**Hand-over: visit to the university sea turtle group**

The group studies how hatchlings cross a beach. They want a small untethered robot that crawls on sand on four flippers, as a hatchling does. It doesn't dig itself in. They write their own gaits, repair it themselves and will try many flippers. Volume: five a year.

**Movement**
- Two gaits: all four flippers together, and diagonal pairs. Each hind flipper also moves alone, to steer.
- With all four together, the front tips travel at least 80 mm back along the body per stroke, and the bow rises at least 25 mm.
- It crawls along their trough, 500 mm between walls, without touching them.
- 30 minutes of crawling per charge, in runs of up to a minute.

**Body**
- Flippers and their shoulders off, loose cables aside: at most 180 long, 120 wide and 75 mm high.
- At most 550 g in all.
- Live hatchlings share the pen, so the flippers must fold under a light hand.
- A student changes a worn flipper on the beach by hand, without disturbing its drive.

**Power and data**
- One 3.7 V lithium cell; their battery store takes nothing else.
- Charged within 8 hours from a 5 V supply, body closed.
- Programs load over USB-C.
- It records its attitude, the colour of the ground beneath it and the power drawn from the cell.

**Surroundings**
- Dry, loose sand, thrown up by the flippers; it must stay out of the electronics. No immersion.
- It may lie in full sun between runs.

**Price:** 1,500 euros each, with all tooling paid off over the first five.

**Our side:** a small workshop for laboratory equipment. We have a mill, a lathe, a laser cutter, sheet bending, resin, powder and filament printers, a bench for casting and moulding rubbers, and an electronics bench. Outside we can call on board houses, injection moulders, foundries and sheet-metal firms.

The designer's answer:

## What one stroke asks for

I take the robot at 480 g, or 4.7 N. In a stroke the front pair carries about half of it, 1.2 N a blade. On uneven sand one blade may take the whole 2.4 N. The hull drags with the other half: at a friction coefficient of 0.6 that is 1.4 N, or 0.7 N of push from each front blade.

Two gaits mean that each front flipper must press down and sweep independently. The hind ones need one axis each if that axis is tilted. That makes six drives.

## Choices that shape the robot

| Question | Option | At the brief's limits | Verdict |
|---|---|---|---|
| Front flipper drive | One motor and a crank | One fixed path, so not both gaits | Out |
| | Both motors in the hull, with push rods | Spares the lift drive 18 g at 29 mm, only 0.005 N m; adds rod joints in the sand | Out |
| | Sweep servo carried in the shoulder | Two plain hinges | Chosen |
| Hull | Injection moulded | A 5,000-euro tool adds 1,000 euros to each of five | Out |
| | Nylon powder print | A thick closed hull traps powder or needs drain holes | Out |
| | Filament print | No tool; sparse infill | Chosen |
| Blades | Rigid print | Won't fold under a hand | Out |
| | Cut rubber sheet | Cheap, but has no pocket for a holder | Out |
| | Moulded silicone | Tapered, soft, pocketed | Chosen |
| Servo supply | Straight from the cell | 3.7 V − 3 A × 0.125 ohm = 3.3 V; the servos need 3.7 V | Out |
| | Step-up stage | 4.6 V | Chosen |

The price settles the hull. It also favours one small bus servo for all six joints, so one spare serves everywhere.

## Reach inside a 500 mm trough

The sweep axes stand 127 mm apart with the shoulders level. The front tips lie 145 mm from them, and the greatest span is about 419 mm, which leaves 40 mm at each wall.

The pull runs from lift −14°, sweep 75° to lift −28°, sweep 30°, and carries the tip 108 mm aft along the hull. A 106 mm reach would just make 80 mm with a rigid blade; the rest goes toward bending.

The lift axes are splayed 30°. The blade's sweep of −10° to +75° then runs from 40° aft of straight out to 45° forward of it.

The hind axes are splayed 30° and lean 40° aft. As a hind blade swings from 30° forward of straight out to 30° outward of astern, its tip goes from 15 mm above the belly to 22 mm below it. One servo therefore both lowers and steers.

## Shoulders that would ground first

At lift −55° with the blade trailing, the shoulder's corner hangs 21 mm below the belly, lower than the blade. Control must therefore tie lift to sweep: the pull ends while the blade still bears. At −28° the blade's edge is 42 mm below the belly and the shoulder only 11.

## Torque at each axis

| Axis | Needed | Available |
|---|---|---|
| Lift | 1.2 N × 164 mm + 0.7 N × cos 30° × 41 mm at the plant = 0.22 N m; 0.44 with one blade doing all | 0.42 N m at its 0.9 A limit on the 4.6 V rail (1.1 A at 3.7 V), 0.084 continuous |
| Sweep | 0.7 N × 145 mm = 0.10 N m | 0.42 × 0.4 ÷ 0.9 = 0.19 N m at its 0.4 A limit |
| Hind | 1.2 N × 37 mm + 0.7 N × 57 mm = 0.08 N m | 0.42 × 0.2 ÷ 0.9 = 0.09 N m at its 0.2 A limit; tight, to be tested; if short, it must get current from the lifts' limits |

The front servos work above their continuous rating for part of each stride. For runs of a minute that stays open: the heating over a stride has to be worked out, and if it's too much, the servo must be larger, which costs mass and money. One blade doing all the work can overload both its servos: 0.44 against 0.42 N m in lift at the plant, and up to 0.20 against 0.19 in sweep later in the pull. Control must cut such a stroke short and lend the sweep servo the idle side's current; that is to be tested.

Each servo's tail sits in a printed sleeve. A fork straddles its nose, screwed to the horn on one side and running on an acetal bush on the other. At the sweep joint, 2.4 N at 145 mm becomes a pair of 12 N forces over 28 mm, so the horn isn't left to carry the blade alone.

The tightest section is the shoulder link's web, 11 × 3 mm, in torsion. At stall it sees 420 N mm ÷ (0.28 × 11 × 3²) = 15 MPa. The horn arm's neck sees 420 ÷ (3 × 11² ÷ 6) = 7 MPa. Printed ABS shears at about 17 MPa, which leaves the web almost nothing for notches, heat and repeated strokes: it must be made thicker.

## Soft blades that come off by hand

Silicone takes no ordinary glue. Each blade is stretched over a tongue on its connector and drops into notches in the tongue's edges, and yellow PVC tape squeezes the root. To change it, unwind the tape and pull; the fork stays on its servo.

Shore 20A folds easily and suits the short hind blades, but in front it would cost too much stroke. With a modulus of 0.7 MPa, 0.7 N at the tip would bend the 95 mm beyond the tongue by roughly 60 mm. The stroke can spare only 108 − 80 = 28 mm, so the front blades are of Shore 50A: at roughly 2.5 MPa they bend 0.7 × 60 ÷ 2.5 = 17 mm, which leaves 91. They fold and stretch over the tongue less easily, and take 2.5 N at the tip to bend 60 mm; both have to be tried by hand.

## Materials and processes

| Piece | Material | Process | What it asks of the shape |
|---|---|---|---|
| Body frame | ABS | Filament print, belly down, 15% infill | 45° corbels in the tub; supports under the sleeves |
| Box cover | ABS | Filament print on its top | 45° bevels |
| Shoulder links, connectors | ABS | Filament print on their sides, idler bore reamed | Fork arms and web lie in the layers |
| Board tray | ABS | Filament print on its fences | Supports under the pocket floor |
| Flippers | Silicone, 50A in front and 20A behind | Pressed in two-part moulds with a loose core | Tapered flanks, rounded edges |
| Idler bushes | Acetal | Turned in one chucking | Spigot outward |
| Cell pad, stern baffle, horn seals | Foam | Laser | Flat outlines |
| USB bung | EPDM | Laser | Flat outline |
| Sensor window | Acrylic | Laser | Plain disc |
| Power board | FR4 | Etched and placed | Tab for switch and charge socket |

ABS keeps its shape in full sun, where PLA may soften.

## A box stacked to 63 mm

The tub's room is 77 × 38 mm. From the bottom come the colour sensor over its belly window, the controller with USB-C forward, the power board at 36 mm, then the cell in a tray. The cover's top is at 63 mm.

The power board carries the multiplexer and the power monitor. The inertial unit sits on the cover's front wall, on a plug. It is outside and bare, and needs a closed cap that isn't in the model yet.

The servos run in three branches of two, each behind a 3 A fuse; a stalled pair draws 2.7 A. The controller has its own 5 V stage, so a stalled servo doesn't reset it.

A rubber bung fills the USB opening. Foam closes the stern slot round the switch tab and servo leads. The cover's off-centre key fills the bow slot down to the inertial unit's lead, and holds a reversed cover 5.8 mm off its seat.

The servos come unsealed, with a gap of about 0.2 mm round the horn. A 2 mm foam seal, stuck to the case's face, closes it. Its hole is the horn's own 16 mm, as a tight one would cost torque. Even if the foam presses at 0.005 N/mm² on its 100 mm² of contact, the drag is only 0.5 N × 0.5 × 8 mm = 2 N mm. The case joints are filled with neutral-cure silicone sealant, wiped flush so that the case still enters its sleeve.

## Leads, assembly and service

The lift servos' leads run along the box under tape. From the lift servos, the sweep leads loop ahead of the bow to follow the shoulders. Each sweep lead is tied to a lug on its link.

1. Glue the window; screw in the colour sensor and controller.
2. Seal the servos' case joints and stick on their horn seals. Fit the blades to their connectors and the sweep servos to their links.
3. Slide the hull servos into their sleeves; fit links and flippers.
4. Test the power board aside, lower it onto the controller's header and screw the tray over it.
5. Strap in the cell and plug it in, set the cover on, plug in its sensor and tape the cover down.

The switch and the charge socket stay reachable with the tapes on.

## Verdicts against the brief

| Target | Verdict |
|---|---|
| Both gaits, separate hind flippers | The axes allow it; to be tested. In the diagonal gait I estimate only 4 to 13 mm under the shoulders on firm ground; where sand gives more, the lift angles must change |
| 80 mm tip travel | About 91 mm: 108 if rigid, less roughly 17 of bending; to be tested |
| 25 mm bow rise | Blade edge 42 mm below the belly if rigid, which clears firm ground by up to 33; to be tested, and at risk from bending or sinking over 8 mm |
| 500 mm trough | Fits, with 419 mm at the widest, while it keeps within 40 mm of the middle; steering to be tested |
| Body 180 × 120 × 75 mm | Met: 163 × 106 × 63 |
| 550 g | 480 g estimated, within 5%; to be weighed |
| 30 minutes | 2.1 Ah × 0.9 ÷ 3 A = 38 minutes at full stroke current; servo heating to be tested |
| Soft flippers, changed by hand | Layout allows it; grip and folding to be tested |
| One 3.7 V cell, USB-C | Met: one 2.1 Ah pouch cell of 3.7 V; the controller's USB-C port behind a 13 × 7.5 mm opening |
| Charge in 8 hours | About 5 hours at 0.5 A; to be tested |
| Attitude, colour, power | One sensor for each, though heading drifts without a compass. Records must fit the controller's own memory, so their rate and length have to be worked out; to be tested |
| Sand out of the electronics | Missed at the bare inertial unit; the rest to be tested. The box is closed but not watertight, and the servos are sealed at the horn and the case joints. The heat held in and the drag have to be tested too: the hind servos have only 0.093 − 0.084 = 0.009 N m to spare, of which the horn seal may take 0.002 |
| Full sun | To be tested, after working out the closed box's heat against the cell's limit, usually 60 °C; above that it needs a shade |
| 1,500 euros | Not costed; served by printed parts, one servo type and no injection tools. Parts, hours and blade moulds have to be summed before release |

design.py (build123d, millimetres) builds the pieces and their assembly, and ends with product, the parts list, where each made piece names the folder of its shop programs. Its other words: bodies: what moves as one, the first standing still; joins: how the copies of a body hold; joints: a tree, each at 0 in the pose drawn; flexible: thin and springy; cables: drawn only; order: each copy with the way it comes from, and how far; show: about six seconds of the product at work; digs: goes into the ground; in_place: wound, tied or threaded where it sits; yearly: how many are made in a year; spec: the ratings, loads, sizes and flows of such a product; drives: what moves each axis; balances: it walks, flies, swims or balances. Part 1 of 2:

FILE: design.py
"""Sea turtle hatchling robot: an oval printed hull, six bus servos and four moulded silicone flippers."""

from functools import cache
from math import cos, radians, sin, tan

from build123d import *


LEFT, RIGHT = -1, 1  # x runs aft, y to the robot's right

# Pose and ranges. Lift is 0 with the link level; sweep and hind swing are 0 along their servos.
PITCH = 11.5
LIFT = {LEFT: 68, RIGHT: 82}
SWEEP = {LEFT: 15, RIGHT: 10}
SWING = {LEFT: 90, RIGHT: 0}
LIFT_RANGE, SWEEP_RANGE, SWING_RANGE = (-55, 90), (-10, 75), (-30, 90)

# The gaits: a front flipper's lift and sweep, and the swing of the hind flipper diagonal to it.
# Low lift swings a shoulder under the belly, and only a blade that is swept forward goes lower still. So the controller ties lift to sweep:
# the pull ends while the blade bears, and the blade is raised before it trails. On firm ground no shoulder touches in either gait
REACH, TRAIL = (50, 75, 90), (60, 10, 90)
PLANT, PULL, RAISE = (-14, 75, 70), (-28, 30, -20), (12, 30, 90)  # all together: the shoulders ride 21 to 35 clear in the pull, the belly up to 33
SOLO_PLANT, SOLO_PULL, SOLO_RAISE = (-14, 75, 90), (-17, 48, 80), (20, 48, 90)  # diagonal: the hull leans 17 degrees on its rim, the shoulders 4 to 13 clear

# Screws and printed holes
M2_CLEAR, M2_PILOT, M2_HEAD_ROOM = 2.3, 1.6, 4.4
PILOT_DEPTH, SHORT_PILOT = 5.5, 5
LEAD_IN = 0.5
PCB, BOARD_CORNER = 1.6, 2

# Servo, Dynamixel XL330: z is its output axis, the origin is at mid depth, the case runs toward -x
SERVO_NOSE, SERVO_TAIL = 9.5, -24.5
SERVO_W, SERVO_D, SERVO_R = 20, 23, 2
SERVO_FACE = SERVO_D / 2
SERVO_SEAMS = (-6.5, 5.5)
CASE_HOLE_X, CASE_HOLE_Y = (7.5, -22.5), 8  # 16 x 30 pattern
CASE_SINK_D, CASE_SINK_DEPTH = 2.8, 1
HORN_D, HORN_TOP, HORN_T, HORN_PCD = 16, 14.5, 4.5, 12
SHAFT_D, SHAFT_END = 6, 5
SEAL_X, SEAL_W, SEAL_T = (-9.3, 9.1), 19, 2  # foam round the horn, on the flat of the case's face; it ends short of the sleeve and 1 below the fork
PORT_X, PORT_FLOOR = -10, -2
PLUG_L, PLUG_W, PLUG_H, PLUG_PITCH, PLUG_PIN = 9.5, 3.8, 6.5, 2.5, 0.7  # JST EH, 3 poles
PLUG_ROW = (-PLUG_PITCH, 0, 0)  # from pole to pole of every such plug: 1 ground, 2 supply, 3 data
PORT_Y = (SERVO_W - PLUG_W) / 2

# Sleeve round a servo's tail
SLEEVE_W, SLEEVE_H, SLEEVE_R, SLEEVE_MOUTH = 25, 28, 2, -9.5
SLEEVE_PLAY, SLEEVE_FIT = 0.4, 0.3  # behind the case, and across it
SLEEVE_LIP = 1  # the shoulder that the servo stops on
SLEEVE_END = SERVO_TAIL - SLEEVE_LIP
DRIVER_WAY = 5  # a groove in each ridge's toe lets the driver reach the lift sleeve's lower screw

# Fork round a servo's nose: horn plate, web and idler arm
PLATE, PLATE_R, FORK_W = 17, 4, 11
ARM_T = 3  # leaves 3 of an M2 x 6 screw in the horn, the most that the XL330 allows
FORK_TOP = HORN_TOP + ARM_T
WEB_IN = 13.5
NECK_R, WEB_R = 2, 1  # blends from the horn plate into its neck, and from the web into both arms
IDLER_GAP, IDLER_BOSS, IDLER_BORE = 0.3, 1, 6
FORK_BOTTOM = -SERVO_FACE - IDLER_GAP - IDLER_BOSS - ARM_T

# Lug under a shoulder link's web, and the cable tie that lashes the sweep lead to it
LUG_Y, LUG_SLOT_Y, LUG_SLOT_W, LUG_SLOT_H = -12, -7.7, 2.8, 1.6
TIE_Z, TIE_W, TIE_T, TIE_HEAD = -13.2, 2.5, 1, 4.2

# Idler bush
BUSH_PLAY = 0.08  # a running fit in the reamed bore, too close for sand grains
BUSH_D, BUSH_L = IDLER_BORE - BUSH_PLAY, ARM_T + IDLER_BOSS + 2 * IDLER_GAP
BUSH_FLANGE_D, BUSH_FLANGE_T = 8, 1
BUSH_SPIGOT_D, BUSH_SPIGOT_L = 4.5, 1
BUSH_HOLE, BUSH_CHAMFER = 2.8, 0.3

# Hull
HULL_L, HULL_W = 125, 106
NOSE = -HULL_L / 2
OVAL_X = -4
OVAL_A = HULL_L / 2 - OVAL_X
DECK = 8
BELLY = ((0, 4.5), (2, 2.5), (4.5, 0.7), (7, 0))  # height, inset from the oval
RIDGE = ((7, 0.8), (11, 1.4), (15, 3.6), (18, 7.2), (19.4, 11.5), (19.8, 16))
RIDGE_FOOT, RIDGE_TOE_IN, RIDGE_SLOPE, RIDGE_R = 36, 3.5, 15, 3
BOW = 4
SPLAY = 30
LIFT_AT = (-63.7, 33.5, DECK + SLEEVE_W / 2)
HIND_AT, HIND_TILT = (67.7, 28.6, 15), 40
SWEEP_OUT, SWEEP_ALONG = 29, 18

# Electronics box
BOX_L, BOX_W, BOX_WALL, BOX_EDGE = 82, 43, 2.4, 1.5
ROOM_X, ROOM_Y = BOX_L / 2 - BOX_WALL, BOX_W / 2 - BOX_WALL
FLOOR, RIM = 2, 38
LIP_H, LIP_T, LIP_PLAY = 3, 1, 0.3
COVER_H, COVER_TOP, COVER_BEVEL = 25, 2, 5
CAP_SEAM_X, CAP_SEAM_W, CAP_SEAM_DEPTH = -33, 1, 0.4  # the joint line of the cover's bow cap, which is printed in one with it
NOTCH_W, NOTCH_H = 12, 9
STERN_SLOT_W, STERN_SLOT_Z = 14, 20
BOW_SLOT_Y, BOW_SLOT_W, BOW_SLOT_Z, BOW_GAP = -8.5, 5, 34, 1.2  # the cover's key fills this slot down to the inertial unit's lead
USB_W, USB_H, USB_R = 13, 7.5, 2.5  # takes a USB-C plug's body
BUNG_T, BUNG_SQUEEZE = 5, 0.4
BAFFLE_W, BAFFLE_T, BAFFLE_Z, BAFFLE_R, BAFFLE_SQUEEZE, BAFFLE_SLIT = 20, 4, (19, 49), 1, 0.2, 0.4
SEAT_WALL, SEAT_DEPTH = 1.6, 4  # the baffle's seat
LEADS_Z = 26.5  # where the servo leads leave the stern slot

# Boards
CONTROLLER_L, CONTROLLER_W, CONTROLLER_AT = 66, 25, (-4.6, 0, 12.6)
CONTROLLER_HOLES = (61.5, 20.5)
USB_Z = CONTROLLER_AT[2] + PCB + 1.6
BUS_X, BUS_PITCH, BUS_BASE, BUS_HOLE = -14, 4.9, 1.6, 0.95
HEADER_X, HEADER_Y, HEADER_H, HEADER_PINS, HEADER_DEPTH, PITCH_254 = 9.8, 10.2, 8.5, 14, 6, 2.54
PIN, PIN_HOLE, PIN_TAIL, STRIP_H = 0.64, 1, 1, 2.5  # pin strips of 2.54 pitch
TERMINAL_PITCH, TERMINAL_MOUTH = 3.5, 4.6
COLOUR_SIZE, COLOUR_HOLE, COLOUR_AT = 20.4, 7.6, (-22, 0, 6)
WINDOW_D, WINDOW_T, WINDOW_Z, APERTURE = 12, 1.5, 1.2, 9
COLLAR_TOP = 3.4  # the window's collar ends clear of the parts on the colour sensor's face, so the module bears only on its two bosses
POST_TOP, POST_X, POST_Y, POST_SIZE, POST_H = 36, (-34.5, 26), 15.4, 6, 6
BOSS_D = 5
MUX_L, MUX_W, MUX_HOLES, MUX_X = 21, 31, 26, -20.2
MONITOR_SIZE, MONITOR_HOLES, MONITOR_AT = 23, 17.8, (2.5, -2)
SHUNT_X, SHUNT_PITCH, SHUNT_PIN = 7.7, 5, 1.3  # two copper pins in the holes of the monitor's terminal carry the cell's current
MUX_ROW, MONITOR_ROW, IMU_ROW, COLOUR_ROW = 8.9, -9, -6.4, 8.4  # each module's row of pads
IMU_L, IMU_W, IMU_HOLES, IMU_Z, IMU_RIB = 25.4, 17.8, (20.3, 6.4), 49, 3.6
SH_W, SH_L, SH_H, SH_IN, SH_PITCH, SH_PIN = 5, 5, 2.2, 3, 1, 0.3  # JST SH, 4 poles
SH_SOCKET_W, SH_SOCKET_L, SH_SOCKET_H = 6, 4.3, 2.9

# Power board and what it carries. Its tab reaches through the stern slot, with the switch on top and the charge socket below.
POWER_FORE, POWER_AFT, POWER_W = LIP_PLAY - ROOM_X, ROOM_X - BAFFLE_T + BAFFLE_SQUEEZE, 2 * (ROOM_Y - LIP_PLAY)
SWITCH_L, SWITCH_H = 3.6, 3.5  # slide switch C&K JS102011SAQN; its back lies on the baffle, and its knob stands 3 clear of the stern wall
TAB_W, TAB_END, POWER_CORNER = 11.4, ROOM_X + SWITCH_L, 1
SOCKET_X, SOCKET_PITCH, SOCKET_PIN, SOCKET_HOLE = 29.5, 3.96, 1.6, 1.7  # JST VH, 3 poles
SOCKET_W, SOCKET_BASE, SOCKET_MATED = 11.8, 3.2, 16.5
PH_W, PH_H, PH_FRONT, PH_BACK, PH_PITCH, PH_PIN, PH_HOLE = 7.9, 4.8, 6.25, 1.35, 2, 0.5, 0.75  # JST PH, 3 poles
PH_PLUG_W, PH_PLUG_H, PH_PLUG_L, PH_IN = 6.6, 3.6, 6.9, 4.8
CHARGE_X = BOX_L / 2 - PH_FRONT
HUB_X, DATA_AT = 18, (-3, -15.2)  # the four servo sockets, and the one for the controller's data lead
SENSOR_MOUTHS = {"inertial": (-35.8, BOW_SLOT_Y), "colour": (12.9, 14)}

# Cell and its tray
CELL_L, CELL_W, CELL_T, CELL_R, CELL_GUARD, CELL_X = 54, 34, 10, 3, 4, -33
CELL_PLAY = 0.5
POCKET_X = (CELL_X - CELL_PLAY, CELL_X + CELL_L + 2 * CELL_PLAY)
TRAY_Z, TRAY_T, FENCE_T, FENCE_H = 45.4, 1.6, 1.4, 5
LEG_D, LEG_FLOOR = 6.6, 2
PAD_L, PAD_W, PAD_T, PAD_R = 44, 24, 1, 2
STRAP_X, STRAP_W, STRAP_T, STRAP_LAP = -8, 12, 1, 24

# Flippers: x from the joint's axis to the tip, y through the blade, z along the axis
FRONT_ROOT, FRONT_L = 20, 125
HIND_ROOT, HIND_L = 22, 35
ROOT_HALF, ROOT_T, BLADE_EDGE, TIP_R = 20, 12.6, 2.5, 4
FRONT_TIP_HALF, FRONT_TIP_T, FRONT_BELLY, FRONT_CORNER = 17, 9, (85, -25.5), 8
HIND_TIP_TOP, HIND_TIP_BOTTOM, HIND_TIP_T, HIND_CORNER = 18, -23, 10.5, 20
DIMPLE_D, DIMPLE_DEPTH, DIMPLE_FROM_TIP, DIMPLE_Z = 4.5, 0.8, 5.5, 11  # in one flank of a hind blade
FRONT_TONGUE, HIND_TONGUE = 30, 16
TONGUE_T, TONGUE_H, TONGUE_R, TONGUE_EDGE = 6, 30, 4, 2
LOCK_D, LOCK_AT, LOCK_PITCH = 5, 7, 9

# Wires
BUS_WIRE, POWER_WIRE, SIGNAL_WIRE = 1.3, 1.5, 0.9
BUS_GAP = BUS_WIRE + 0.1

# The baffle's windows: width, bottom and top round the tab and round the switch and charge socket; width and height round the servo leads
TAB_WINDOWS = [(width - 2 * BAFFLE_SQUEEZE, POST_TOP - below + BAFFLE_SQUEEZE, POST_TOP + PCB + above - BAFFLE_SQUEEZE) for width, below, above in ((TAB_W, 0, 0), (PH_W, PH_H, SWITCH_H))]
LEADS_WINDOW = (4 * BUS_GAP, 3 * BUS_GAP)

# The boards' pins in their order
STACK_NAMES = "VIN VCC GND RESET TX RX SCL SDA".split()  # from the second pin of the controller's right header on
MUX_AFT_NAMES = "VCC GND SDA SCL RST A0 A1 A2 SD0 SC0 SD1 SC1".split()
MUX_FORE_NAMES = "SC7 SD7 SC6 SD6 SC5 SD5 SC4 SD4 SC3 SD3 SC2 SD2".split()
MONITOR_NAMES = "VCC GND SCL SDA ALERT VBUS IN+ IN-".split()  # from the left, chip side up and the row nearest; IN+ is the terminal's left pin
COLOUR_NAMES = "LED INT SDA SCL 3V3 GND VCC".split()  # from the left likewise
SH_NAMES = "GND VCC SDA SCL".split()

TAPE = 0.18
FRONT_TURNS, HIND_WRAP, WRAP_LANE = (14, 17, 24, 33), (14, 32), 19  # where each turn of a front wrap starts
BAND_W, BAND_PITCH, BAND_END = 15, 24.5, 28
BOW_BAND_W, BOW_BAND_X = 5.5, -36.5
SEAM_TAPE_X, SEAM_TAPE_Z = (-39.5, 34), (14, 39)
LEAD_TAPE_L, LEAD_TAPE_H = 25, 11
LEAD_TAPES = ((-18.5, 33.5, 0), (15, 30, 22))  # each strip's middle in x and z, and its fall toward the stern in degrees
FLANK = BOX_W / 2 + 2 * TAPE  # the box's side, over its seam tape and bands


# Places

BELLY_FRONT = NOSE + BOW
HULL = Pos(BELLY_FRONT, 0, 0) * Rot(0, -PITCH, 0) * Pos(-BELLY_FRONT, 0, 0)
SIDES = (LEFT, RIGHT)


def lift_seat(side):
    """A lift servo on the hull: nose forward and outward, horn outboard."""
    x, y, z = LIFT_AT
    a = radians(SPLAY)
    return Location(Plane((x, side * y, z), x_dir=(-cos(a), side * sin(a), 0), z_dir=(sin(a), side * cos(a), 0)))


def hind_seat(side):
    """A hind servo on the hull: nose aft, outward and down, horn up."""
    x, y, z = HIND_AT
    return Pos(x, side * y, z) * Rot(0, 0, side * SPLAY) * Rot(0, HIND_TILT, 0)


def sweep_seat(side):
    """A sweep servo in its link: nose outboard, horn up."""
    return Location(Plane((SWEEP_OUT, 0, SWEEP_ALONG), x_dir=(0, 0, 1), z_dir=(0, side, 0)))


LIFT_SERVO = {s: HULL * lift_seat(s) for s in SIDES}
LINK = {s: LIFT_SERVO[s] * Rot(0, 0, s * LIFT[s]) for s in SIDES}
SWEEP_SERVO = {s: LINK[s] * sweep_seat(s) for s in SIDES}
FRONT = {s: SWEEP_SERVO[s] * Rot(0, 0, s * SWEEP[s]) for s in SIDES}
HIND_SERVO = {s: HULL * hind_seat(s) for s in SIDES}
HIND = {s: HIND_SERVO[s] * Rot(0, 0, s * SWING[s]) for s in SIDES}
SERVOS = [kind[s] for kind in (LIFT_SERVO, SWEEP_SERVO, HIND_SERVO) for s in SIDES]
OUTPUTS = [kind[s] for kind in (LINK, FRONT, HIND) for s in SIDES]

FLIP = Rot(180, 0, 0)
CONTROLLER = HULL * Pos(CONTROLLER_AT)
COLOUR = HULL * Pos(COLOUR_AT) * Pos(0, 0, PCB) * FLIP
TRAY = HULL * Pos(0, 0, TRAY_Z)
POWER = HULL * Pos(0, 0, POST_TOP)
MUX_SEAT = Pos(MUX_X, 0, PCB + STRIP_H)
MONITOR_SEAT = Pos(*MONITOR_AT, PCB + STRIP_H) * Rot(0, 0, -90)
SOCKET = POWER * Pos(SOCKET_X, 0, PCB)
CHARGE = POWER * Pos(CHARGE_X, 0, 0) * FLIP
HUB_SPOTS = {(pair, s): (HUB_X, s * k * BUS_PITCH) for pair, k in (("front", 1.5), ("hind", 0.5)) for s in SIDES}
BUS_SPOTS = [*HUB_SPOTS.values(), DATA_AT]
SENSOR_SOCKETS = {name: POWER * Pos(*at) * Rot(0, 180, 0) for name, at in SENSOR_MOUTHS.items()}
COVER = HULL * Pos(0, 0, RIM)
IMU = HULL * Location(Plane((-BOX_L / 2, 0, IMU_Z), x_dir=(0, -1, 0), z_dir=(-1, 0, 0)))
SH_SEAT = Location(Plane((-SH_IN, 0, SH_SOCKET_H / 2), x_dir=(0, 1, 0), z_dir=(1, 0, 0)))  # a plug, from its socket's mouth
IMU_PORT = IMU * Pos(IMU_L / 2, 0, PCB) * SH_SEAT
SENSOR_PORTS = {name: socket * SH_SEAT for name, socket in SENSOR_SOCKETS.items()}
BAFFLE = HULL * Location(Plane.YZ.offset(ROOM_X - BAFFLE_T))
BUNG = HULL * Location(Plane.YZ.offset(-ROOM_X - BUNG_T)) * Pos(0, USB_Z, 0)
PAD = TRAY * Pos(CELL_X + (CELL_L - CELL_GUARD) / 2, 0, TRAY_T)
CELL = TRAY * Pos(CELL_X, 0, TRAY_T + PAD_T)

HORN_HOLES = [(HORN_PCD / 2 * x, HORN_PCD / 2 * y) for x, y in ((0, 1), (0, -1), (1, 0), (-1, 0))]
CONTROLLER_SPOTS = [(x * CONTROLLER_HOLES[0] / 2, y * CONTROLLER_HOLES[1] / 2) for x in (-1, 1) for y in SIDES]
COLOUR_SPOTS = [(-COLOUR_HOLE, s * COLOUR_HOLE) for s in SIDES]
MUX_SPOTS = [(0, s * MUX_HOLES / 2) for s in SIDES]
MONITOR_SPOTS = [(MONITOR_HOLES / 2, s * MONITOR_HOLES / 2) for s in SIDES]
IMU_SPOTS = [(s * IMU_HOLES[0] / 2, IMU_HOLES[1]) for s in SIDES]
POST_SPOTS = [(x, s * POST_Y) for x in POST_X for s in SIDES]
SHUNT_SPOTS = [(SHUNT_X, s * SHUNT_PITCH / 2) for s in SIDES]


def port(servo, side):
    """A plug in one of a servo's two sockets; its wires leave along the plug's +z. Pole 1 lies toward the servo's tail."""
    return servo * Pos(PORT_X, side * PORT_Y, PORT_FLOOR) * Rot(0, 180, 0)


def lead_runs(side):
    """The middle of each strip that holds a front lead to the box's side; x runs aft along the lead."""
    return [HULL * Pos(x, side * FLANK, z) * Rot(0, fall, 0) for x, z, fall in LEAD_TAPES]


def hub_port(spot):
    """A plug in one of the sockets under the power board."""
    return POWER * Pos(*spot) * FLIP * Pos(0, 0, BUS_BASE)


DATA_PORT = CONTROLLER * Pos(BUS_X, -1.5 * BUS_PITCH, PCB + BUS_BASE)


# Features that several pieces use

def block(x, y, z, mode=Mode.ADD):
    """A box between three pairs of limits."""
    with Locations((sum(x) / 2, sum(y) / 2, sum(z) / 2)):
        return Box(abs(x[1] - x[0]), abs(y[1] - y[0]), abs(z[1] - z[0]), mode=mode)


def rounds(spots, d, z, mode=Mode.ADD):
    """Upright cylinders between two heights."""
    with Locations(*[(x, y, sum(z) / 2) for x, y in spots]):
        return Cylinder(d / 2, abs(z[1] - z[0]), mode=mode)


def holes(spots, d, z):
    rounds(spots, d, z, Mode.SUBTRACT)


def both(half):
    return -half, half


def pad_row(count, x=None, y=None, pitch=PITCH_254):
    steps = [(k - (count - 1) / 2) * pitch for k in range(count)]
    return [(x, v) if y is None else (v, y) for v in steps]


def plug_pins(x, y):
    return [(x + k * PLUG_PITCH, y) for k in (-1, 0, 1)]


def seated(seat, spots):
    """Where a module's pins meet the power board."""
    return [tuple((seat * Pos(*spot)).position)[:2] for spot in spots]


CENTRE = [(0, 0)]
MUX_AFT_PINS, MUX_FORE_PINS = pad_row(len(MUX_AFT_NAMES), x=MUX_ROW), pad_row(len(MUX_FORE_NAMES), x=-MUX_ROW)
MONITOR_PINS = pad_row(len(MONITOR_NAMES), x=MONITOR_ROW, pitch=-PITCH_254)  # this row lies on the module's -x side, so its left end is at +y
STACK_PINS = [(CONTROLLER_AT[0] + HEADER_X + x, y) for x, y in pad_row(HEADER_PINS, y=HEADER_Y)[1:1 + len(STACK_NAMES)]]
SOCKET_PINS, PH_PINS = pad_row(3, x=0, pitch=SOCKET_PITCH), pad_row(3, x=0, pitch=PH_PITCH)


@cache
def sleeve():
    with BuildPart() as body:
        block((SLEEVE_END, SLEEVE_MOUTH), both(SLEEVE_W / 2), both(SLEEVE_H / 2))
        fillet(body.edges().filter_by(Axis.X), SLEEVE_R)
    return body.part


@cache
def sleeve_room():
    """What a sleeve loses: the servo's pocket with its lead-in, the tail window, the plug notches and the screw holes."""
    wide, high = SERVO_W + SLEEVE_FIT, SERVO_D + SLEEVE_PLAY
    with BuildPart() as room:
        block((SERVO_TAIL, SLEEVE_MOUTH), both(wide / 2), (SERVO_FACE - high, SERVO_FACE))
        with BuildSketch(Plane.YZ.offset(SLEEVE_MOUTH - LEAD_IN)):
            with Locations((0, -SLEEVE_PLAY / 2)):
                Rectangle(wide, high)
        extrude(amount=LEAD_IN, taper=-45)
        block((SLEEVE_END, SERVO_TAIL), both(SERVO_W / 2 - SLEEVE_LIP), both(SERVO_FACE - SLEEVE_LIP))
        for side in SIDES:
            block((PORT_X - PLUG_L / 2 - 0.5, SLEEVE_MOUTH), (side * (PORT_Y - PLUG_W / 2 - 0.5), side * SLEEVE_W / 2), (-SLEEVE_H / 2, PORT_FLOOR))
        rounds([(CASE_HOLE_X[1], y) for y in both(CASE_HOLE_Y)], M2_CLEAR, both(SLEEVE_H / 2))
    return room.part


@cache
def fork(web_out):
    """The horn plate, web and idler arm that straddle a servo's nose."""
    back = -SERVO_FACE - IDLER_GAP
    with BuildPart() as part:
        with BuildSketch(Plane.XY.offset(HORN_TOP)):
            RectangleRounded(PLATE, PLATE, PLATE_R)
        extrude(amount=ARM_T)
        chamfer(part.faces().sort_by(Axis.Z)[0].edges(), LEAD_IN)
        with BuildSketch(Plane.XY.offset(HORN_TOP)) as neck:
            RectangleRounded(PLATE, PLATE, PLATE_R)
            Rectangle(web_out, FORK_W, align=(Align.MIN, Align.CENTER))
            fillet(neck.vertices().filter_by_position(Axis.X, PLATE / 2 - 1, WEB_IN), NECK_R)
            split(bisect_by=Plane.YZ.offset(PLATE / 2 - PLATE_R))
        extrude(amount=ARM_T)
        block((WEB_IN, web_out), both(FORK_W / 2), (FORK_BOTTOM, HORN_TOP))
        with BuildSketch(Plane.XY.offset(FORK_BOTTOM)):
            Circle(FORK_W / 2)
            Rectangle(web_out, FORK_W, align=(Align.MIN, Align.CENTER))
        extrude(amount=ARM_T)
        fillet(part.edges().filter_by(Axis.Y).filter_by_position(Axis.X, WEB_IN, WEB_IN).filter_by_position(Axis.Z, FORK_BOTTOM + ARM_T, HORN_TOP), WEB_R)
        with Locations((0, 0, FORK_BOTTOM + ARM_T)):  # the idler's boss; its slope leads the fork onto the case
            Cone(FORK_W / 2 - 0.2, FORK_W / 2 - 0.2 - IDLER_BOSS, IDLER_BOSS, align=(Align.CENTER, Align.CENTER, Align.MIN))
        holes(HORN_HOLES, M2_CLEAR, (HORN_TOP, FORK_TOP))
        holes(CENTRE, 3.6, (HORN_TOP, FORK_TOP))
        holes(CENTRE, IDLER_BORE, (FORK_BOTTOM, back))
        chamfer(part.faces().sort_by(Axis.Z)[0].inner_wires()[0].edges(), 0.3)
    return part.part


def oval(z, inset):
    with BuildSketch(Plane.XY.offset(z)) as outline:
        with Locations((OVAL_X, 0)):
            Ellipse(OVAL_A - inset, HULL_W / 2 - inset)
    return outline.sketch


# Made pieces

@cache
def make_body_frame():
    with BuildPart() as frame:
        # hull: belly with a turned-up edge, deck and side ridges
        loft([oval(*row) for row in BELLY])
        add(ridged_deck())
        with BuildSketch(Plane.XZ):
            Polygon((NOSE, RIM), (NOSE - 20, RIM), (NOSE - 20, 0), (BELLY_FRONT, 0), (NOSE, BOW), align=None)
        extrude(amount=HULL_W, both=True, mode=Mode.SUBTRACT)

        # a pedestal under each hind sleeve, and room behind it for the flipper's swing
        for side in SIDES:
            with Locations(hind_seat(side)):
                add(pedestal())
                block((SLEEVE_MOUTH, SERVO_NOSE), both(SERVO_W / 2 + 0.5), (-35, 0), Mode.SUBTRACT)
                block((-ROOT_T / 2 - 1.5, SERVO_NOSE), (0, side * HIND_L), (-35, 0), Mode.SUBTRACT)

        # electronics tub, sunk into the hull, and the four sleeves
        add(tub())
        block(both(ROOM_X), both(ROOM_Y), (FLOOR, DECK), Mode.SUBTRACT)
        with Locations(*[seat(s) for seat in (lift_seat, hind_seat) for s in SIDES]):
            add(sleeve())
            add(sleeve_room(), mode=Mode.SUBTRACT)
        for side in SIDES:
            with BuildSketch(Plane(lift_seat(side)).offset(SLEEVE_H / 2)):
                with Locations((CASE_HOLE_X[1], 0)):
                    SlotCenterToCenter(2 * CASE_HOLE_Y, DRIVER_WAY, rotation=90)
            extrude(amount=HULL_W / 4, mode=Mode.SUBTRACT)

        # the baffle's seat behind the stern slot
        face, knee, top = POWER_AFT - SEAT_WALL, BAFFLE_Z[0] - SEAT_WALL, BAFFLE_Z[0] + SEAT_DEPTH
        with BuildSketch(Plane.XZ):
            Polygon((face, top), (face, knee), (ROOM_X, knee - ROOM_X + face), (ROOM_X, top), align=None)
        extrude(amount=BAFFLE_W / 2 + SEAT_WALL, both=True)
        block((POWER_AFT, ROOM_X), both(BAFFLE_W / 2), (BAFFLE_Z[0], RIM), Mode.SUBTRACT)
        chamfer(frame.edges().filter_by(lambda e: (e.center() - (POWER_AFT, 0, top)).length < 0.01), LEAD_IN)

        # bosses for the controller, and corbels for the power board and the tray
        x, y, z = CONTROLLER_AT
        spots = [(x + u, y + v) for u, v in CONTROLLER_SPOTS]
        rounds(spots, BOSS_D, (FLOOR, z))
        holes(spots, M2_PILOT, (z - PILOT_DEPTH, z))
        fore, aft = POST_X
        inner, knee = CONTROLLER_W / 2 + 0.5, POST_TOP - POST_H
        for start, end in ((-ROOM_X, fore + POST_SIZE / 2), (aft - POST_SIZE / 2, aft + POST_SIZE / 2)):
            with BuildSketch(Plane.YZ.offset(start)):
                Polygon((inner, POST_TOP), (inner, knee), (ROOM_Y, knee - ROOM_Y + inner), (ROOM_Y, POST_TOP), align=None)
                mirror(about=Plane.YZ)
            extrude(amount=end - start, dir=(1, 0, 0))
        holes(POST_SPOTS, M2_PILOT, (POST_TOP - PILOT_DEPTH, POST_TOP))

        # the colour sensor's seat, and its window in the belly
        x, y, z = COLOUR_AT
        spots = [(x + u, y + v) for u, v in COLOUR_SPOTS]
        rounds([(x, y)], WINDOW_D + 3, (FLOOR, COLLAR_TOP))
        rounds(spots, BOSS_D + 1, (FLOOR, z))
        holes([(x, y)], WINDOW_D + 0.4, (WINDOW_Z, z))
        holes([(x, y)], APERTURE, (0, WINDOW_Z))
        holes(spots, M2_PILOT, (z - SHORT_PILOT, z))
    return frame.part


def channel():
    """The room between the side ridges; it narrows toward the stern."""
    top = RIDGE[-1][0] + 1
    with BuildPart() as room:
        for x in both(HULL_L):
            foot = RIDGE_FOOT - x * tan(radians(RIDGE_TOE_IN))
            crest = foot + (top - DECK) * tan(radians(RIDGE_SLOPE))
            with BuildSketch(Plane.YZ.offset(x)):
                Polygon((-foot, DECK), (foot, DECK), (crest, top), (-crest, top), align=None)
        loft(ruled=True)
    return room.part


def ridged_deck():
    """The hull's dome with a channel through it, which leaves the deck and a lens-shaped ridge on each side."""
    with BuildPart() as dome:
        loft([oval(*row) for row in RIDGE])
        add(channel(), mode=Mode.SUBTRACT)
        fillet(dome.edges().filter_by(lambda e: e.center().Z > RIDGE[2][0]), RIDGE_R)
    return dome.part


def pedestal():
    """The wedge between a hind sleeve and the deck, in the servo's frame."""
    tilt = radians(HIND_TILT)
    feet = []
    for x in (SLEEVE_MOUTH, SLEEVE_END):
        drop = HIND_AT[2] - x * sin(tilt) - SLEEVE_H / 2 * cos(tilt) - (DECK - 0.5)
        feet.append((x + drop * sin(tilt), -SLEEVE_H / 2 - drop * cos(tilt)))
    with BuildPart() as wedge:
        with BuildSketch(Plane.XZ):
            Polygon((SLEEVE_END, -SLEEVE_H / 2), *feet[::-1], (SLEEVE_MOUTH, -SLEEVE_H / 2), align=None)
        extrude(amount=SLEEVE_W / 2 - SLEEVE_R - LEAD_IN, both=True)
    return wedge.part


def tub():
    with BuildPart() as walls:
        block(both(BOX_L / 2), both(BOX_W / 2), (DECK, RIM))
        chamfer(walls.edges().filter_by(Axis.Z), BOX_EDGE)
        with BuildSketch(Plane.XY.offset(RIM)):
            RectangleRounded(2 * (ROOM_X + LIP_T), 2 * (ROOM_Y + LIP_T), BOX_EDGE)
        extrude(amount=LIP_H)
        block(both(ROOM_X), both(ROOM_Y), (DECK, RIM + LIP_H), Mode.SUBTRACT)
        for x, y, width, sill in ((ROOM_X, 0, STERN_SLOT_W, STERN_SLOT_Z), (-BOX_L / 2, BOW_SLOT_Y, BOW_SLOT_W, BOW_SLOT_Z)):  # the leads lie in these slots
            block((x, x + BOX_WALL), (y - width / 2, y + width / 2), (sill, RIM + LIP_H), Mode.SUBTRACT)
            chamfer(walls.edges().filter_by(Axis.Y).filter_by_position(Axis.Z, sill, sill), LEAD_IN)
        with BuildSketch(Plane.YZ.offset(-BOX_L / 2)):
            with Locations((0, USB_Z)):
                RectangleRounded(USB_W, USB_H, USB_R)
        extrude(amount=BOX_WALL, mode=Mode.SUBTRACT)
    return walls.part


def cover_section(half, bottom, top, bevel):
    with BuildSketch(Plane.YZ) as section:
        Polygon((-half, bottom), (half, bottom), (half, top - bevel), (half - bevel, top), (bevel - half, top), (-half, top - bevel), align=None)
    return section.sketch


@cache
def make_box_cover():
    rebate = LIP_T + LIP_PLAY
    screw_z = IMU_Z + IMU_HOLES[1] - RIM
    with BuildPart() as cover:
        extrude(cover_section(BOX_W / 2, 0, COVER_H, COVER_BEVEL), amount=BOX_L / 2, both=True)
        chamfer([e for f in cover.faces().filter_by(Axis.X) for e in f.edges() if e.center().Z > 1], BOX_EDGE)
        extrude(cover_section(ROOM_Y, 0, COVER_H - COVER_TOP, COVER_BEVEL - 1), amount=ROOM_X, both=True, mode=Mode.SUBTRACT)
        with BuildSketch():
            RectangleRounded(2 * (ROOM_X + rebate), 2 * (ROOM_Y + rebate), BOX_EDGE + LIP_PLAY)
        extrude(amount=LIP_H + 0.4, mode=Mode.SUBTRACT)
        with BuildSketch(Plane.YZ.offset(ROOM_X)):
            RectangleRounded(NOTCH_W, 2 * NOTCH_H, 2)
        extrude(amount=BOX_WALL, mode=Mode.SUBTRACT)
        with BuildSketch(Plane.YZ.offset(CAP_SEAM_X)):  # the seam ends above the thin wall of the rebate
            add(cover_section(BOX_W / 2, LIP_H + 1, COVER_H, COVER_BEVEL))
            add(cover_section(BOX_W / 2 - CAP_SEAM_DEPTH, 0, COVER_H - CAP_SEAM_DEPTH, COVER_BEVEL - CAP_SEAM_DEPTH / 2), mode=Mode.SUBTRACT)
        extrude(amount=CAP_SEAM_W / 2, both=True, mode=Mode.SUBTRACT)
        # the key, off centre: it enters the bow slot, and holds a cover that is turned round 6 above its seat
        key = BOW_SLOT_W / 2 - LIP_PLAY
        block((-BOX_L / 2, -ROOM_X), (BOW_SLOT_Y - key, BOW_SLOT_Y + key), (BOW_SLOT_Z + BOW_GAP - RIM, LIP_H + 0.4))
        chamfer(cover.faces().sort_by(Axis.Z)[0].edges(), LEAD_IN)
        for y, _ in IMU_SPOTS:  # ribs that take the inertial unit's screws
            block((-ROOM_X, -ROOM_X + IMU_RIB), (y - BOSS_D / 2, y + BOSS_D / 2), (screw_z - 3, COVER_H - COVER_TOP))
        with BuildSketch(Plane.YZ.offset(-BOX_L / 2)):
            with Locations(*[(y, screw_z) for y, _ in IMU_SPOTS]):
                Circle(M2_PILOT / 2)
        extrude(amount=SHORT_PILOT, mode=Mode.SUBTRACT)
    return cover.part


@cache
def make_right_shoulder_link():
    with BuildPart() as link:
        add(fork(SWEEP_OUT - SLEEVE_W / 2))
        with Locations(sweep_seat(RIGHT)):
            add(sleeve())
            add(sleeve_room(), mode=Mode.SUBTRACT)
        web = (WEB_IN, SWEEP_OUT - SLEEVE_W / 2)
        block(web, (LUG_Y, -FORK_W / 2), (FORK_BOTTOM, SWEEP_ALONG + SLEEVE_END))
        block(web, (LUG_SLOT_Y, LUG_SLOT_Y + LUG_SLOT_H), (TIE_Z - LUG_SLOT_W / 2, TIE_Z + LUG_SLOT_W / 2), Mode.SUBTRACT)
    return link.part


@cache
def make_left_shoulder_link():
    with BuildPart() as link:
        add(mirror(make_right_shoulder_link(), about=Plane.XZ, mode=Mode.PRIVATE))
    return link.part


@cache
def paddle(front, grow=0):
    """A whole flipper from the fork's web to the tip, or that shape grown by a layer of tape."""
    tip = FRONT_ROOT + FRONT_L if front else HIND_ROOT + HIND_L
    top, bottom = (FRONT_TIP_HALF, -FRONT_TIP_HALF) if front else (HIND_TIP_TOP, HIND_TIP_BOTTOM)
    thin = FRONT_TIP_T if front else HIND_TIP_T
    heel, toe = (WEB_IN, -ROOT_HALF - grow), (tip, bottom - grow)
    with BuildPart() as blade:
        with BuildSketch(Plane.XZ) as side:
            with BuildLine():
                Polyline(heel, (WEB_IN, ROOT_HALF + grow), (tip, top + grow), toe)
                if front:
                    ThreePointArc(toe, (FRONT_BELLY[0], FRONT_BELLY[1] - grow), heel)
                else:
                    Line(toe, heel)
            make_face()
            fillet(side.vertices().group_by(Axis.X)[-1].sort_by(Axis.Y)[0], FRONT_CORNER if front else HIND_CORNER)
            fillet(side.vertices().group_by(Axis.X)[-1].sort_by(Axis.Y)[-1], TIP_R)
        extrude(amount=ROOT_T, both=True)
        with BuildSketch(Plane.XY):
            Polygon((WEB_IN, -ROOT_T / 2 - grow), (tip + 1, -thin / 2 - grow), (tip + 1, thin / 2 + grow), (WEB_IN, ROOT_T / 2 + grow), align=None)
        extrude(amount=2 * ROOT_HALF, both=True, mode=Mode.INTERSECT)
        flanks = blade.faces().sort_by(Axis.Y)
        fillet([e for f in (flanks[0], flanks[-1]) for e in f.edges() if e.center().X > WEB_IN + 1], BLADE_EDGE + grow)
        if not front:
            with BuildSketch(Plane.XZ.offset(thin / 2 - DIMPLE_DEPTH)):
                with Locations((tip - DIMPLE_FROM_TIP, DIMPLE_Z)):
                    Circle(DIMPLE_D / 2 - DIMPLE_DEPTH / 2)
            extrude(amount=2 * DIMPLE_DEPTH, taper=-25, mode=Mode.SUBTRACT)
    return blade.part


@cache
def tongue(root, length):
    """The tongue that a blade is stretched over. The silicone drops into the notches in its edges, and the tape keeps it there.
    Its end is rounded all over, so that the bending blade meets no edge."""
    with BuildPart() as part:
        block((root, root + length), both(TONGUE_T / 2), both(TONGUE_H / 2))
        fillet(part.edges().filter_by(Axis.Y).group_by(Axis.X)[-1], TONGUE_R)
        fillet(part.edges().filter_by(lambda e: e.center().X > root and abs(e.center().Y) > 1), TONGUE_EDGE)
        with BuildSketch(Plane.XZ):
            with Locations(*[(root + length - LOCK_AT - k * LOCK_PITCH, z) for k in range((length - LOCK_AT) // LOCK_PITCH) for z in both(TONGUE_H / 2)]):
                Circle(LOCK_D / 2)
        extrude(amount=TONGUE_T, both=True, mode=Mode.SUBTRACT)
    return part.part


def connector(front, root, length):
    with BuildPart() as part:
        add(paddle(front))
        split(bisect_by=Plane.YZ.offset(root), keep=Keep.BOTTOM)
        add(fork(root))
        add(tongue(root, length))
    return part.part


def flipper(front, root, length):
    with BuildPart() as part:
        add(paddle(front))
        split(bisect_by=Plane.YZ.offset(root), keep=Keep.TOP)
        add(tongue(root, length), mode=Mode.SUBTRACT)
    return part.part


@cache
def make_front_connector():
    return connector(True, FRONT_ROOT, FRONT_TONGUE)


@cache
def make_hind_connector():
    return connector(False, HIND_ROOT, HIND_TONGUE)


@cache
def make_front_flipper():
    return flipper(True, FRONT_ROOT, FRONT_TONGUE)


@cache
def make_hind_flipper():
    return flipper(False, HIND_ROOT, HIND_TONGUE)


@cache
def make_idler_bush():
    """Stands on the servo's back at z = 0, its spigot in the case."""
    top, c = BUSH_L + BUSH_FLANGE_T, BUSH_CHAMFER
    bore, spigot, journal, flange = (d / 2 for d in (BUSH_HOLE, BUSH_SPIGOT_D, BUSH_D, BUSH_FLANGE_D))
    with BuildPart() as bush:
        with BuildSketch(Plane.XZ):
            Polygon((bore, -BUSH_SPIGOT_L), (spigot - c, -BUSH_SPIGOT_L), (spigot, c - BUSH_SPIGOT_L), (spigot, 0), (journal - c, 0), (journal, c),
                    (journal, BUSH_L), (flange, BUSH_L), (flange, top), (bore, top), align=None)
        revolve(axis=Axis.Z)
    return bush.part


@cache
def make_board_tray():
    """A pocket for the cell on four legs, whose screws also hold the power board."""
    foot, top = POST_TOP + PCB - TRAY_Z, TRAY_T + FENCE_H
    inside, outside, gap = CELL_W / 2 + CELL_PLAY, POST_Y + LEG_D / 2, STRAP_W / 2 + CELL_PLAY
    fore, aft = POCKET_X
    with BuildPart() as tray:
        with BuildSketch():
            with Locations((sum(POST_X) / 2, 0)):
                RectangleRounded(POST_X[1] - POST_X[0] + LEG_D, 2 * outside, LEG_D / 2)
        extrude(amount=TRAY_T)
        block((fore - FENCE_T, aft + FENCE_T), both(outside), (TRAY_T, top))
        block(POCKET_X, both(inside), (TRAY_T, top), Mode.SUBTRACT)
        chamfer(tray.faces().sort_by(Axis.Z)[-1].inner_wires()[0].edges(), 0.3)
        block((aft + FENCE_T, ROOM_X), both(SOCKET_W / 2 + 3), (0, TRAY_T), Mode.SUBTRACT)  # room for the cell's plug
        for side in SIDES:  # gaps for the strap, and for the driver at the fore legs
            block((STRAP_X - gap, STRAP_X + gap), (side * CELL_W / 2, side * outside), (0, top), Mode.SUBTRACT)
            block((fore - FENCE_T, POST_X[0] + LEG_D / 2), (side * (POST_Y - LEG_D / 2), side * outside), (TRAY_T, top), Mode.SUBTRACT)
        rounds(POST_SPOTS, LEG_D, (foot, 0))
        holes(POST_SPOTS, M2_HEAD_ROOM, (foot + LEG_FLOOR, TRAY_T))
        holes(POST_SPOTS, M2_CLEAR, (foot, 0))
    return tray.part


@cache
def make_cell_pad():
    with BuildPart() as pad:
        with BuildSketch():
            RectangleRounded(PAD_L, PAD_W, PAD_R)
        extrude(amount=PAD_T)
    return pad.part


@cache
def make_horn_seal():
    """Keeps sand out of the gap round a servo's horn. Its hole is the horn's own diameter, so that it touches but hardly drags."""
    with BuildPart() as seal:
        with BuildSketch():
            with Locations((sum(SEAL_X) / 2, 0)):
                RectangleRounded(SEAL_X[1] - SEAL_X[0], SEAL_W, SERVO_R)
            Circle(HORN_D / 2, mode=Mode.SUBTRACT)
        extrude(amount=SEAL_T)
    return seal.part


@cache
def make_usb_bung():
    """Keeps sand out of the USB opening, and stands far enough out to be pinched and drawn."""
    with BuildPart() as bung:
        with BuildSketch():
            RectangleRounded(USB_W + 2 * BUNG_SQUEEZE, USB_H + 2 * BUNG_SQUEEZE, USB_R + BUNG_SQUEEZE)
        extrude(amount=BUNG_T)
    return bung.part


@cache
def make_stern_baffle():
    """Foam behind the stern slot and the cover's notch; its y is the hull's height. It hugs the power board's tab and the servo leads,
    and the switch's back shuts the window above the tab."""
    low, high = BAFFLE_Z
    with BuildPart() as baffle:
        with BuildSketch():
            with Locations((0, (low + high) / 2)):
                RectangleRounded(BAFFLE_W, high - low, BAFFLE_R)
            for width, bottom, top in TAB_WINDOWS:
                with Locations((0, (bottom + top) / 2)):
                    Rectangle(width, top - bottom, mode=Mode.SUBTRACT)
            with Locations((0, LEADS_Z)):  # the leads are pressed in through the slit
                Rectangle(*LEADS_WINDOW, mode=Mode.SUBTRACT)
                Rectangle(BAFFLE_SLIT, LEADS_Z - low, align=(Align.CENTER, Align.MAX), mode=Mode.SUBTRACT)
        extrude(amount=BAFFLE_T)
    return baffle.part


@cache
def make_sensor_window():
    with BuildPart() as window:
        rounds(CENTRE, WINDOW_D, (0, WINDOW_T))
    return window.part


def bare_board(length, width, spots, corner=BOARD_CORNER):
    with BuildSketch() as outline:
        RectangleRounded(length, width, corner)
        with Locations(*spots):
            Circle(M2_CLEAR / 2, mode=Mode.SUBTRACT)
    return outline.sketch


@cache
def make_power_board():
    """Charges the cell, switches its current, steps it up and deals it out through fuses, and joins the modules to the controller."""
    with BuildPart() as board:
        with BuildSketch() as outline:
            with Locations((POWER_FORE, 0)):
                Rectangle(POWER_AFT - POWER_FORE, POWER_W, align=(Align.MIN, Align.CENTER))
                Rectangle(TAB_END - POWER_FORE, TAB_W, align=(Align.MIN, Align.CENTER))
            fillet(outline.vertices(), POWER_CORNER)
        extrude(amount=PCB)
        holes(POST_SPOTS, M2_CLEAR, (0, PCB))
        holes(STACK_PINS + seated(MUX_SEAT, MUX_AFT_PINS + MUX_FORE_PINS) + seated(MONITOR_SEAT, MONITOR_PINS), PIN_HOLE, (0, PCB))
        holes(seated(MONITOR_SEAT, SHUNT_SPOTS), SHUNT_PIN + 0.2, (0, PCB))
        holes([pin for spot in BUS_SPOTS for pin in plug_pins(*spot)], BUS_HOLE, (0, PCB))
        holes(seated(Pos(SOCKET_X, 0), SOCKET_PINS), SOCKET_HOLE, (0, PCB))
        holes(seated(Pos(CHARGE_X, 0), PH_PINS), PH_HOLE, (0, PCB))
    return board.part


# Bought pieces; the modules carry only their larger components

def make_servo_case():
    corners = [(x, y) for x in CASE_HOLE_X for y in both(CASE_HOLE_Y)]
    with BuildPart() as case:
        with BuildSketch():
            with Locations(((SERVO_NOSE + SERVO_TAIL) / 2, 0)):
                RectangleRounded(SERVO_NOSE - SERVO_TAIL, SERVO_W, SERVO_R)
        extrude(amount=SERVO_FACE, both=True)
        chamfer([e for f in case.faces().filter_by(Axis.Z) for e in f.edges()], 0.4)
        for z in SERVO_SEAMS:  # gear cap, middle and back cover
            with BuildSketch(Plane.XY.offset(z)):
                with Locations(((SERVO_NOSE + SERVO_TAIL) / 2, 0)):
                    Rectangle(SERVO_NOSE - SERVO_TAIL + 1, SERVO_W + 1)
                    RectangleRounded(SERVO_NOSE - SERVO_TAIL - 0.5, SERVO_W - 0.5, SERVO_R, mode=Mode.SUBTRACT)
            extrude(amount=0.3, mode=Mode.SUBTRACT)
        holes(CENTRE, HORN_D + 0.4, (HORN_TOP - HORN_T - 0.1, SERVO_FACE))
        holes(CENTRE, SHAFT_D + 0.1, (SHAFT_END - 0.1, SERVO_FACE))
        block((-19, -12), both(6), (SERVO_FACE - 0.2, SERVO_FACE), Mode.SUBTRACT)  # the label's recess
        for way in (1, -1):
            holes(corners, M2_PILOT, (way * SERVO_FACE, way * (SERVO_FACE - PILOT_DEPTH)))
        holes(corners[:2], CASE_SINK_D, (SERVO_FACE - CASE_SINK_DEPTH, SERVO_FACE))
        holes(CENTRE, BUSH_SPIGOT_D + 0.1, (-SERVO_FACE, -SERVO_FACE + BUSH_SPIGOT_L + 0.2))  # the idler's seat and screw hole
        holes(CENTRE, 2.1, (-SERVO_FACE, -SERVO_FACE + 7))
        for side in SIDES:  # two bus sockets
            block((PORT_X - PLUG_L / 2 - 0.2, PORT_X + PLUG_L / 2 + 0.2), (side * (PORT_Y - PLUG_W / 2 - 0.2), side * SERVO_W), (-SERVO_FACE, PORT_FLOOR), Mode.SUBTRACT)
            rounds(plug_pins(PORT_X, side * PORT_Y), PLUG_PIN, (PORT_FLOOR - 4, PORT_FLOOR))
    return case.part


def make_servo_horn():
    with BuildPart() as horn:
        rounds(CENTRE, HORN_D, (HORN_TOP - HORN_T, HORN_TOP))
        chamfer(horn.edges().sort_by(Axis.Z)[-1], 0.3)
        rounds(CENTRE, SHAFT_D, (SHAFT_END, HORN_TOP - HORN_T))
        holes(HORN_HOLES, M2_PILOT, (HORN_TOP - HORN_T, HORN_TOP))
        holes(CENTRE, 5.4, (HORN_TOP - 2, HORN_TOP))
        rounds(CENTRE, 4.8, (HORN_TOP - 2, HORN_TOP - 0.5))  # the head of its centre screw
    return horn.part


def make_servo_plug():
    with BuildPart() as plug:
        block(both(PLUG_L / 2), both(PLUG_W / 2), (0, PLUG_H))
        holes(plug_pins(0, 0), PLUG_PIN - 0.02, (0, 4.3))
        holes(plug_pins(0, 0), 1.6, (PLUG_H - 1.5, PLUG_H))
    return plug.part


def make_sensor_plug():
    poles = [((k - 1.5) * SH_PITCH, 0) for k in range(4)]
    with BuildPart() as plug:
        block(both(SH_W / 2), both(SH_H / 2), (0, SH_L))
        holes(poles, SH_PIN - 0.02, (0, SH_IN + 0.2))
        holes(poles, 0.8, (SH_L - 1, SH_L))
    return plug.part


@cache
def make_sensor_socket():
    """Its mouth is at x = 0 and faces +x."""
    with BuildPart() as socket:
        block((-SH_SOCKET_L, 0), both(SH_SOCKET_W / 2), (0, SH_SOCKET_H))
        with BuildSketch(Plane.YZ):
            with Locations((0, SH_SOCKET_H / 2)):
                Rectangle(SH_W + 0.1, SH_H + 0.1)
                with GridLocations(SH_PITCH, 0, len(SH_NAMES), 1):
                    Circle(SH_PIN / 2, mode=Mode.SUBTRACT)
        extrude(amount=-SH_IN, mode=Mode.SUBTRACT)
    return socket.part


@cache
def bus_shroud():
    with BuildPart() as shroud:
        block(both(5.5), both(2.3), (0, 6))
        block(both(PLUG_L / 2 + 0.1), (-2, 2.3), (BUS_BASE, 6), Mode.SUBTRACT)
        rounds(plug_pins(0, 0), PLUG_PIN, (BUS_BASE, BUS_BASE + 4))
    return shroud.part


def make_bus_socket():
    with BuildPart() as socket:
        add(bus_shroud())
        rounds(plug_pins(0, 0), PLUG_PIN, (-PCB - PIN_TAIL, 0))
    return socket.part


def make_cell_socket():
    with BuildPart() as socket:
        block((-4.8, 3.7), both(SOCKET_W / 2), (0, SOCKET_BASE))
        block((2.2, 3.7), both(SOCKET_PITCH + 0.7), (SOCKET_BASE, 9))  # the wall that keys the plug
        rounds(SOCKET_PINS, SOCKET_PIN, (-3, 10.9))
    return socket.part


def make_cell_plug():
    with BuildPart() as plug:
        block((-4.4, 2.1), both(SOCKET_W / 2), (SOCKET_BASE, SOCKET_MATED))
        block((2.1, 3.7), both(2), (9.5, SOCKET_MATED))
        holes(SOCKET_PINS, SOCKET_PIN - 0.02, (SOCKET_BASE, 11.2))
        holes(SOCKET_PINS, 2.2, (SOCKET_MATED - 2, SOCKET_MATED))
    return plug.part

def charge_poles(d):
    with BuildSketch(Plane.YZ.offset(PH_FRONT - PH_IN)) as poles:
        with Locations(*[(y, PH_H / 2) for _, y in PH_PINS]):
            Circle(d / 2)
    return poles.sketch


def make_charge_socket():
    """Its tails are at x = 0, and its mouth faces +x."""
    with BuildPart() as socket:
        block((-PH_BACK, PH_FRONT), both(PH_W / 2), (0, PH_H))
        block((PH_FRONT - PH_IN, PH_FRONT), both(PH_PLUG_W / 2 + 0.05), ((PH_H - PH_PLUG_H) / 2 - 0.05, (PH_H + PH_PLUG_H) / 2 + 0.05), Mode.SUBTRACT)
        extrude(charge_poles(PH_PIN), amount=3.4)
        rounds(PH_PINS, PH_PIN, (-PCB - PIN_TAIL, 0))
    return socket.part


def make_charge_cap():
    """An unwired plug that covers the charge socket's pins; it is drawn by its flange."""
    end, high = PH_FRONT - PH_IN + PH_PLUG_L, ((PH_H - PH_PLUG_H) / 2, (PH_H + PH_PLUG_H) / 2)
    with BuildPart() as cap:
        block((PH_FRONT - PH_IN, end), both(PH_PLUG_W / 2), high)
        block((end - 1, end), both(PH_W / 2), high)
        extrude(charge_poles(PH_PIN - 0.02), amount=3.6, mode=Mode.SUBTRACT)
    return cap.part


def pin_strip(spots, bodies, z):
    """A row of square pins between two heights, in one or two plastic bodies."""
    xs, ys = zip(*spots)
    for low in bodies:
        block((min(xs) - PITCH_254 / 2, max(xs) + PITCH_254 / 2), (min(ys) - PITCH_254 / 2, max(ys) + PITCH_254 / 2), (low, low + STRIP_H))
    with Locations(*[(x, y, sum(z) / 2) for x, y in spots]):
        Box(PIN, PIN, z[1] - z[0])


def make_stack_header():
    """Long pins from the power board's underside into the controller's right header."""
    mouth = CONTROLLER_AT[2] + PCB + HEADER_H - POST_TOP
    with BuildPart() as header:
        pin_strip(STACK_PINS, (-STRIP_H, mouth + 0.8), (mouth - HEADER_DEPTH + 0.5, PCB + PIN_TAIL))
    return header.part


def make_controller():
    """OpenRB-150: USB-C forward, four bus sockets, two headers, the screw terminal aft."""
    end = CONTROLLER_L / 2
    with BuildPart() as board:
        extrude(bare_board(CONTROLLER_L, CONTROLLER_W, CONTROLLER_SPOTS), amount=PCB)
        with BuildSketch(Plane.YZ.offset(-end - 0.8)):
            with Locations((0, PCB + 1.55)):
                SlotOverall(9, 3.2)
        extrude(amount=7.4)
        with BuildSketch(Plane.YZ.offset(-end - 0.8)):
            with Locations((0, PCB + 1.55)):
                SlotOverall(8.3, 2.5)
        extrude(amount=6.2, mode=Mode.SUBTRACT)
        with Locations(*[(x, y, PCB) for x, y in pad_row(4, x=BUS_X, pitch=BUS_PITCH)]):
            add(bus_shroud())
        for y in both(HEADER_Y):
            half = HEADER_PINS * PITCH_254 / 2
            block((HEADER_X - half, HEADER_X + half), (y - 1.25, y + 1.25), (PCB, PCB + HEADER_H))
            with Locations((HEADER_X, y, PCB + HEADER_H)):
                with GridLocations(PITCH_254, 0, HEADER_PINS, 1):
                    Box(1.4, 1.4, 2, mode=Mode.SUBTRACT)
                    Box(PIN, PIN, 2 * HEADER_DEPTH, mode=Mode.SUBTRACT)
        block((4.5, 11.5), both(3.5), (PCB, PCB + 1))  # processor
        block((17, 21), both(2.5), (PCB, PCB + 1.8))  # servo power transistor
        rounds([(23.5, y) for y in both(4)], 4, (PCB, PCB + 5.4))  # capacitors
        rounds([(-25, -10)], 2.5, (PCB, PCB + 2))  # reset button
        block((end - 6.5, end), both(3.7), (PCB, PCB + HEADER_H))
        holes([(end - 3.2, y) for y in both(TERMINAL_PITCH / 2)], 2.6, (PCB + HEADER_H - 1.5, PCB + HEADER_H))
        with BuildSketch(Plane.YZ.offset(end)):
            with Locations(*[(y, TERMINAL_MOUTH) for y in both(TERMINAL_PITCH / 2)]):
                Circle(1.1)
        extrude(amount=-4, mode=Mode.SUBTRACT)
    return board.part


MODULE_PINS_Z = (-STRIP_H - PCB - PIN_TAIL, PCB + PIN_TAIL)


def make_multiplexer():
    with BuildPart() as board:
        extrude(bare_board(MUX_L, MUX_W, MUX_SPOTS, 1), amount=PCB)
        for row in (MUX_AFT_PINS, MUX_FORE_PINS):
            pin_strip(row, [-STRIP_H], MODULE_PINS_Z)
        block(both(2.2), both(3.9), (PCB, PCB + 1.1))
        for y in both(6.5):
            block(both(3), (y - 0.8, y + 0.8), (PCB, PCB + 0.6))
    return board.part


def make_power_monitor():
    with BuildPart() as board:
        extrude(bare_board(MONITOR_SIZE, MONITOR_SIZE, MONITOR_SPOTS), amount=PCB)
        pin_strip(MONITOR_PINS, [-STRIP_H], MODULE_PINS_Z)
        rounds(SHUNT_SPOTS, SHUNT_PIN, MODULE_PINS_Z)
        block((-3.5, 1.5), both(2.2), (PCB, PCB + 1.1))
    return board.part


def make_inertial_unit():
    with BuildPart() as board:
        extrude(bare_board(IMU_L, IMU_W, IMU_SPOTS, 2.5), amount=PCB)
        holes(pad_row(9, y=IMU_ROW), 1, (0, PCB))
        block(both(1.5), both(1.25), (PCB, PCB + 0.9))
        block((-6, -4.4), both(1.5), (PCB, PCB + 1.1))
        with Locations((0, 0, PCB)):
            with PolarLocations(IMU_L / 2, 2):
                add(make_sensor_socket())
    return board.part


def make_colour_sensor():
    with BuildPart() as board:
        extrude(bare_board(COLOUR_SIZE, COLOUR_SIZE, COLOUR_SPOTS, 2.5), amount=PCB)
        holes(pad_row(len(COLOUR_NAMES), x=COLOUR_ROW), 1, (0, PCB))
        block(both(1), (-2.9, -0.5), (PCB, PCB + 0.7))  # sensor
        block(both(1.5), (1, 3), (PCB, PCB + 1))  # white lamp
        block((-0.4, 2.5), (6.3, 7.9), (PCB, PCB + 1.4))  # regulator, SOT-23-5
        block((2, 4.9), (-7.9, -6.6), (PCB, PCB + 1.1))  # level shifter, SOT-23
    return board.part


def make_cell():
    with BuildPart() as cell:
        block((0, CELL_L - CELL_GUARD), both(CELL_W / 2), (0, CELL_T))
        fillet(cell.edges().filter_by(Axis.X), CELL_R)
        chamfer(cell.faces().sort_by(Axis.X)[0].edges(), 0.4)
    return cell.part


def make_cell_guard():
    """The cell's protection board under its tape."""
    with BuildPart() as guard:
        block((CELL_L - CELL_GUARD, CELL_L), both(CELL_W / 2 - 1), (1, CELL_T - 1))
        fillet(guard.edges().filter_by(Axis.Y).group_by(Axis.X)[-1], 1.2)
    return guard.part


def make_cell_strap():
    """Round the cell and the tray's floor, its ends lapped on top; the origin is the tray's."""
    top = TRAY_T + PAD_T + CELL_T
    with BuildPart() as strap:
        with BuildSketch(Plane.YZ) as loop:
            Rectangle(CELL_W, top, align=(Align.CENTER, Align.MIN))
            fillet(loop.vertices().group_by(Axis.Y)[-1], CELL_R)
            inside = loop.face()
            offset(amount=STRAP_T)
            add(inside, mode=Mode.SUBTRACT)
            with Locations((0, top + STRAP_T)):
                Rectangle(STRAP_LAP, STRAP_T, align=(Align.CENTER, Align.MIN))
        extrude(amount=STRAP_W / 2, both=True)
    return strap.part


def make_lead_tie():
    """Round the lug's bar and the sweep lead, its tail cut off; the origin is the middle of the loop."""
    wide, high = SWEEP_OUT - SLEEVE_W / 2 - WEB_IN + BUS_WIRE, LUG_SLOT_Y - LUG_Y
    with BuildPart() as tie:
        with BuildSketch():
            RectangleRounded(wide + 2 * TIE_T, high + 2 * TIE_T, TIE_T)
            Rectangle(wide, high, mode=Mode.SUBTRACT)
        extrude(amount=TIE_W / 2, both=True)
        block((wide / 2, wide / 2 + TIE_HEAD), both(TIE_HEAD / 2), both(TIE_HEAD / 2))
    return tie.part


def wrap(front, span, layers=1):
    with BuildPart() as tape:
        add(paddle(front, layers * TAPE))
        block(span, both(ROOT_T), both(2 * ROOT_HALF), Mode.INTERSECT)
        add(paddle(front), mode=Mode.SUBTRACT)
    return tape.part
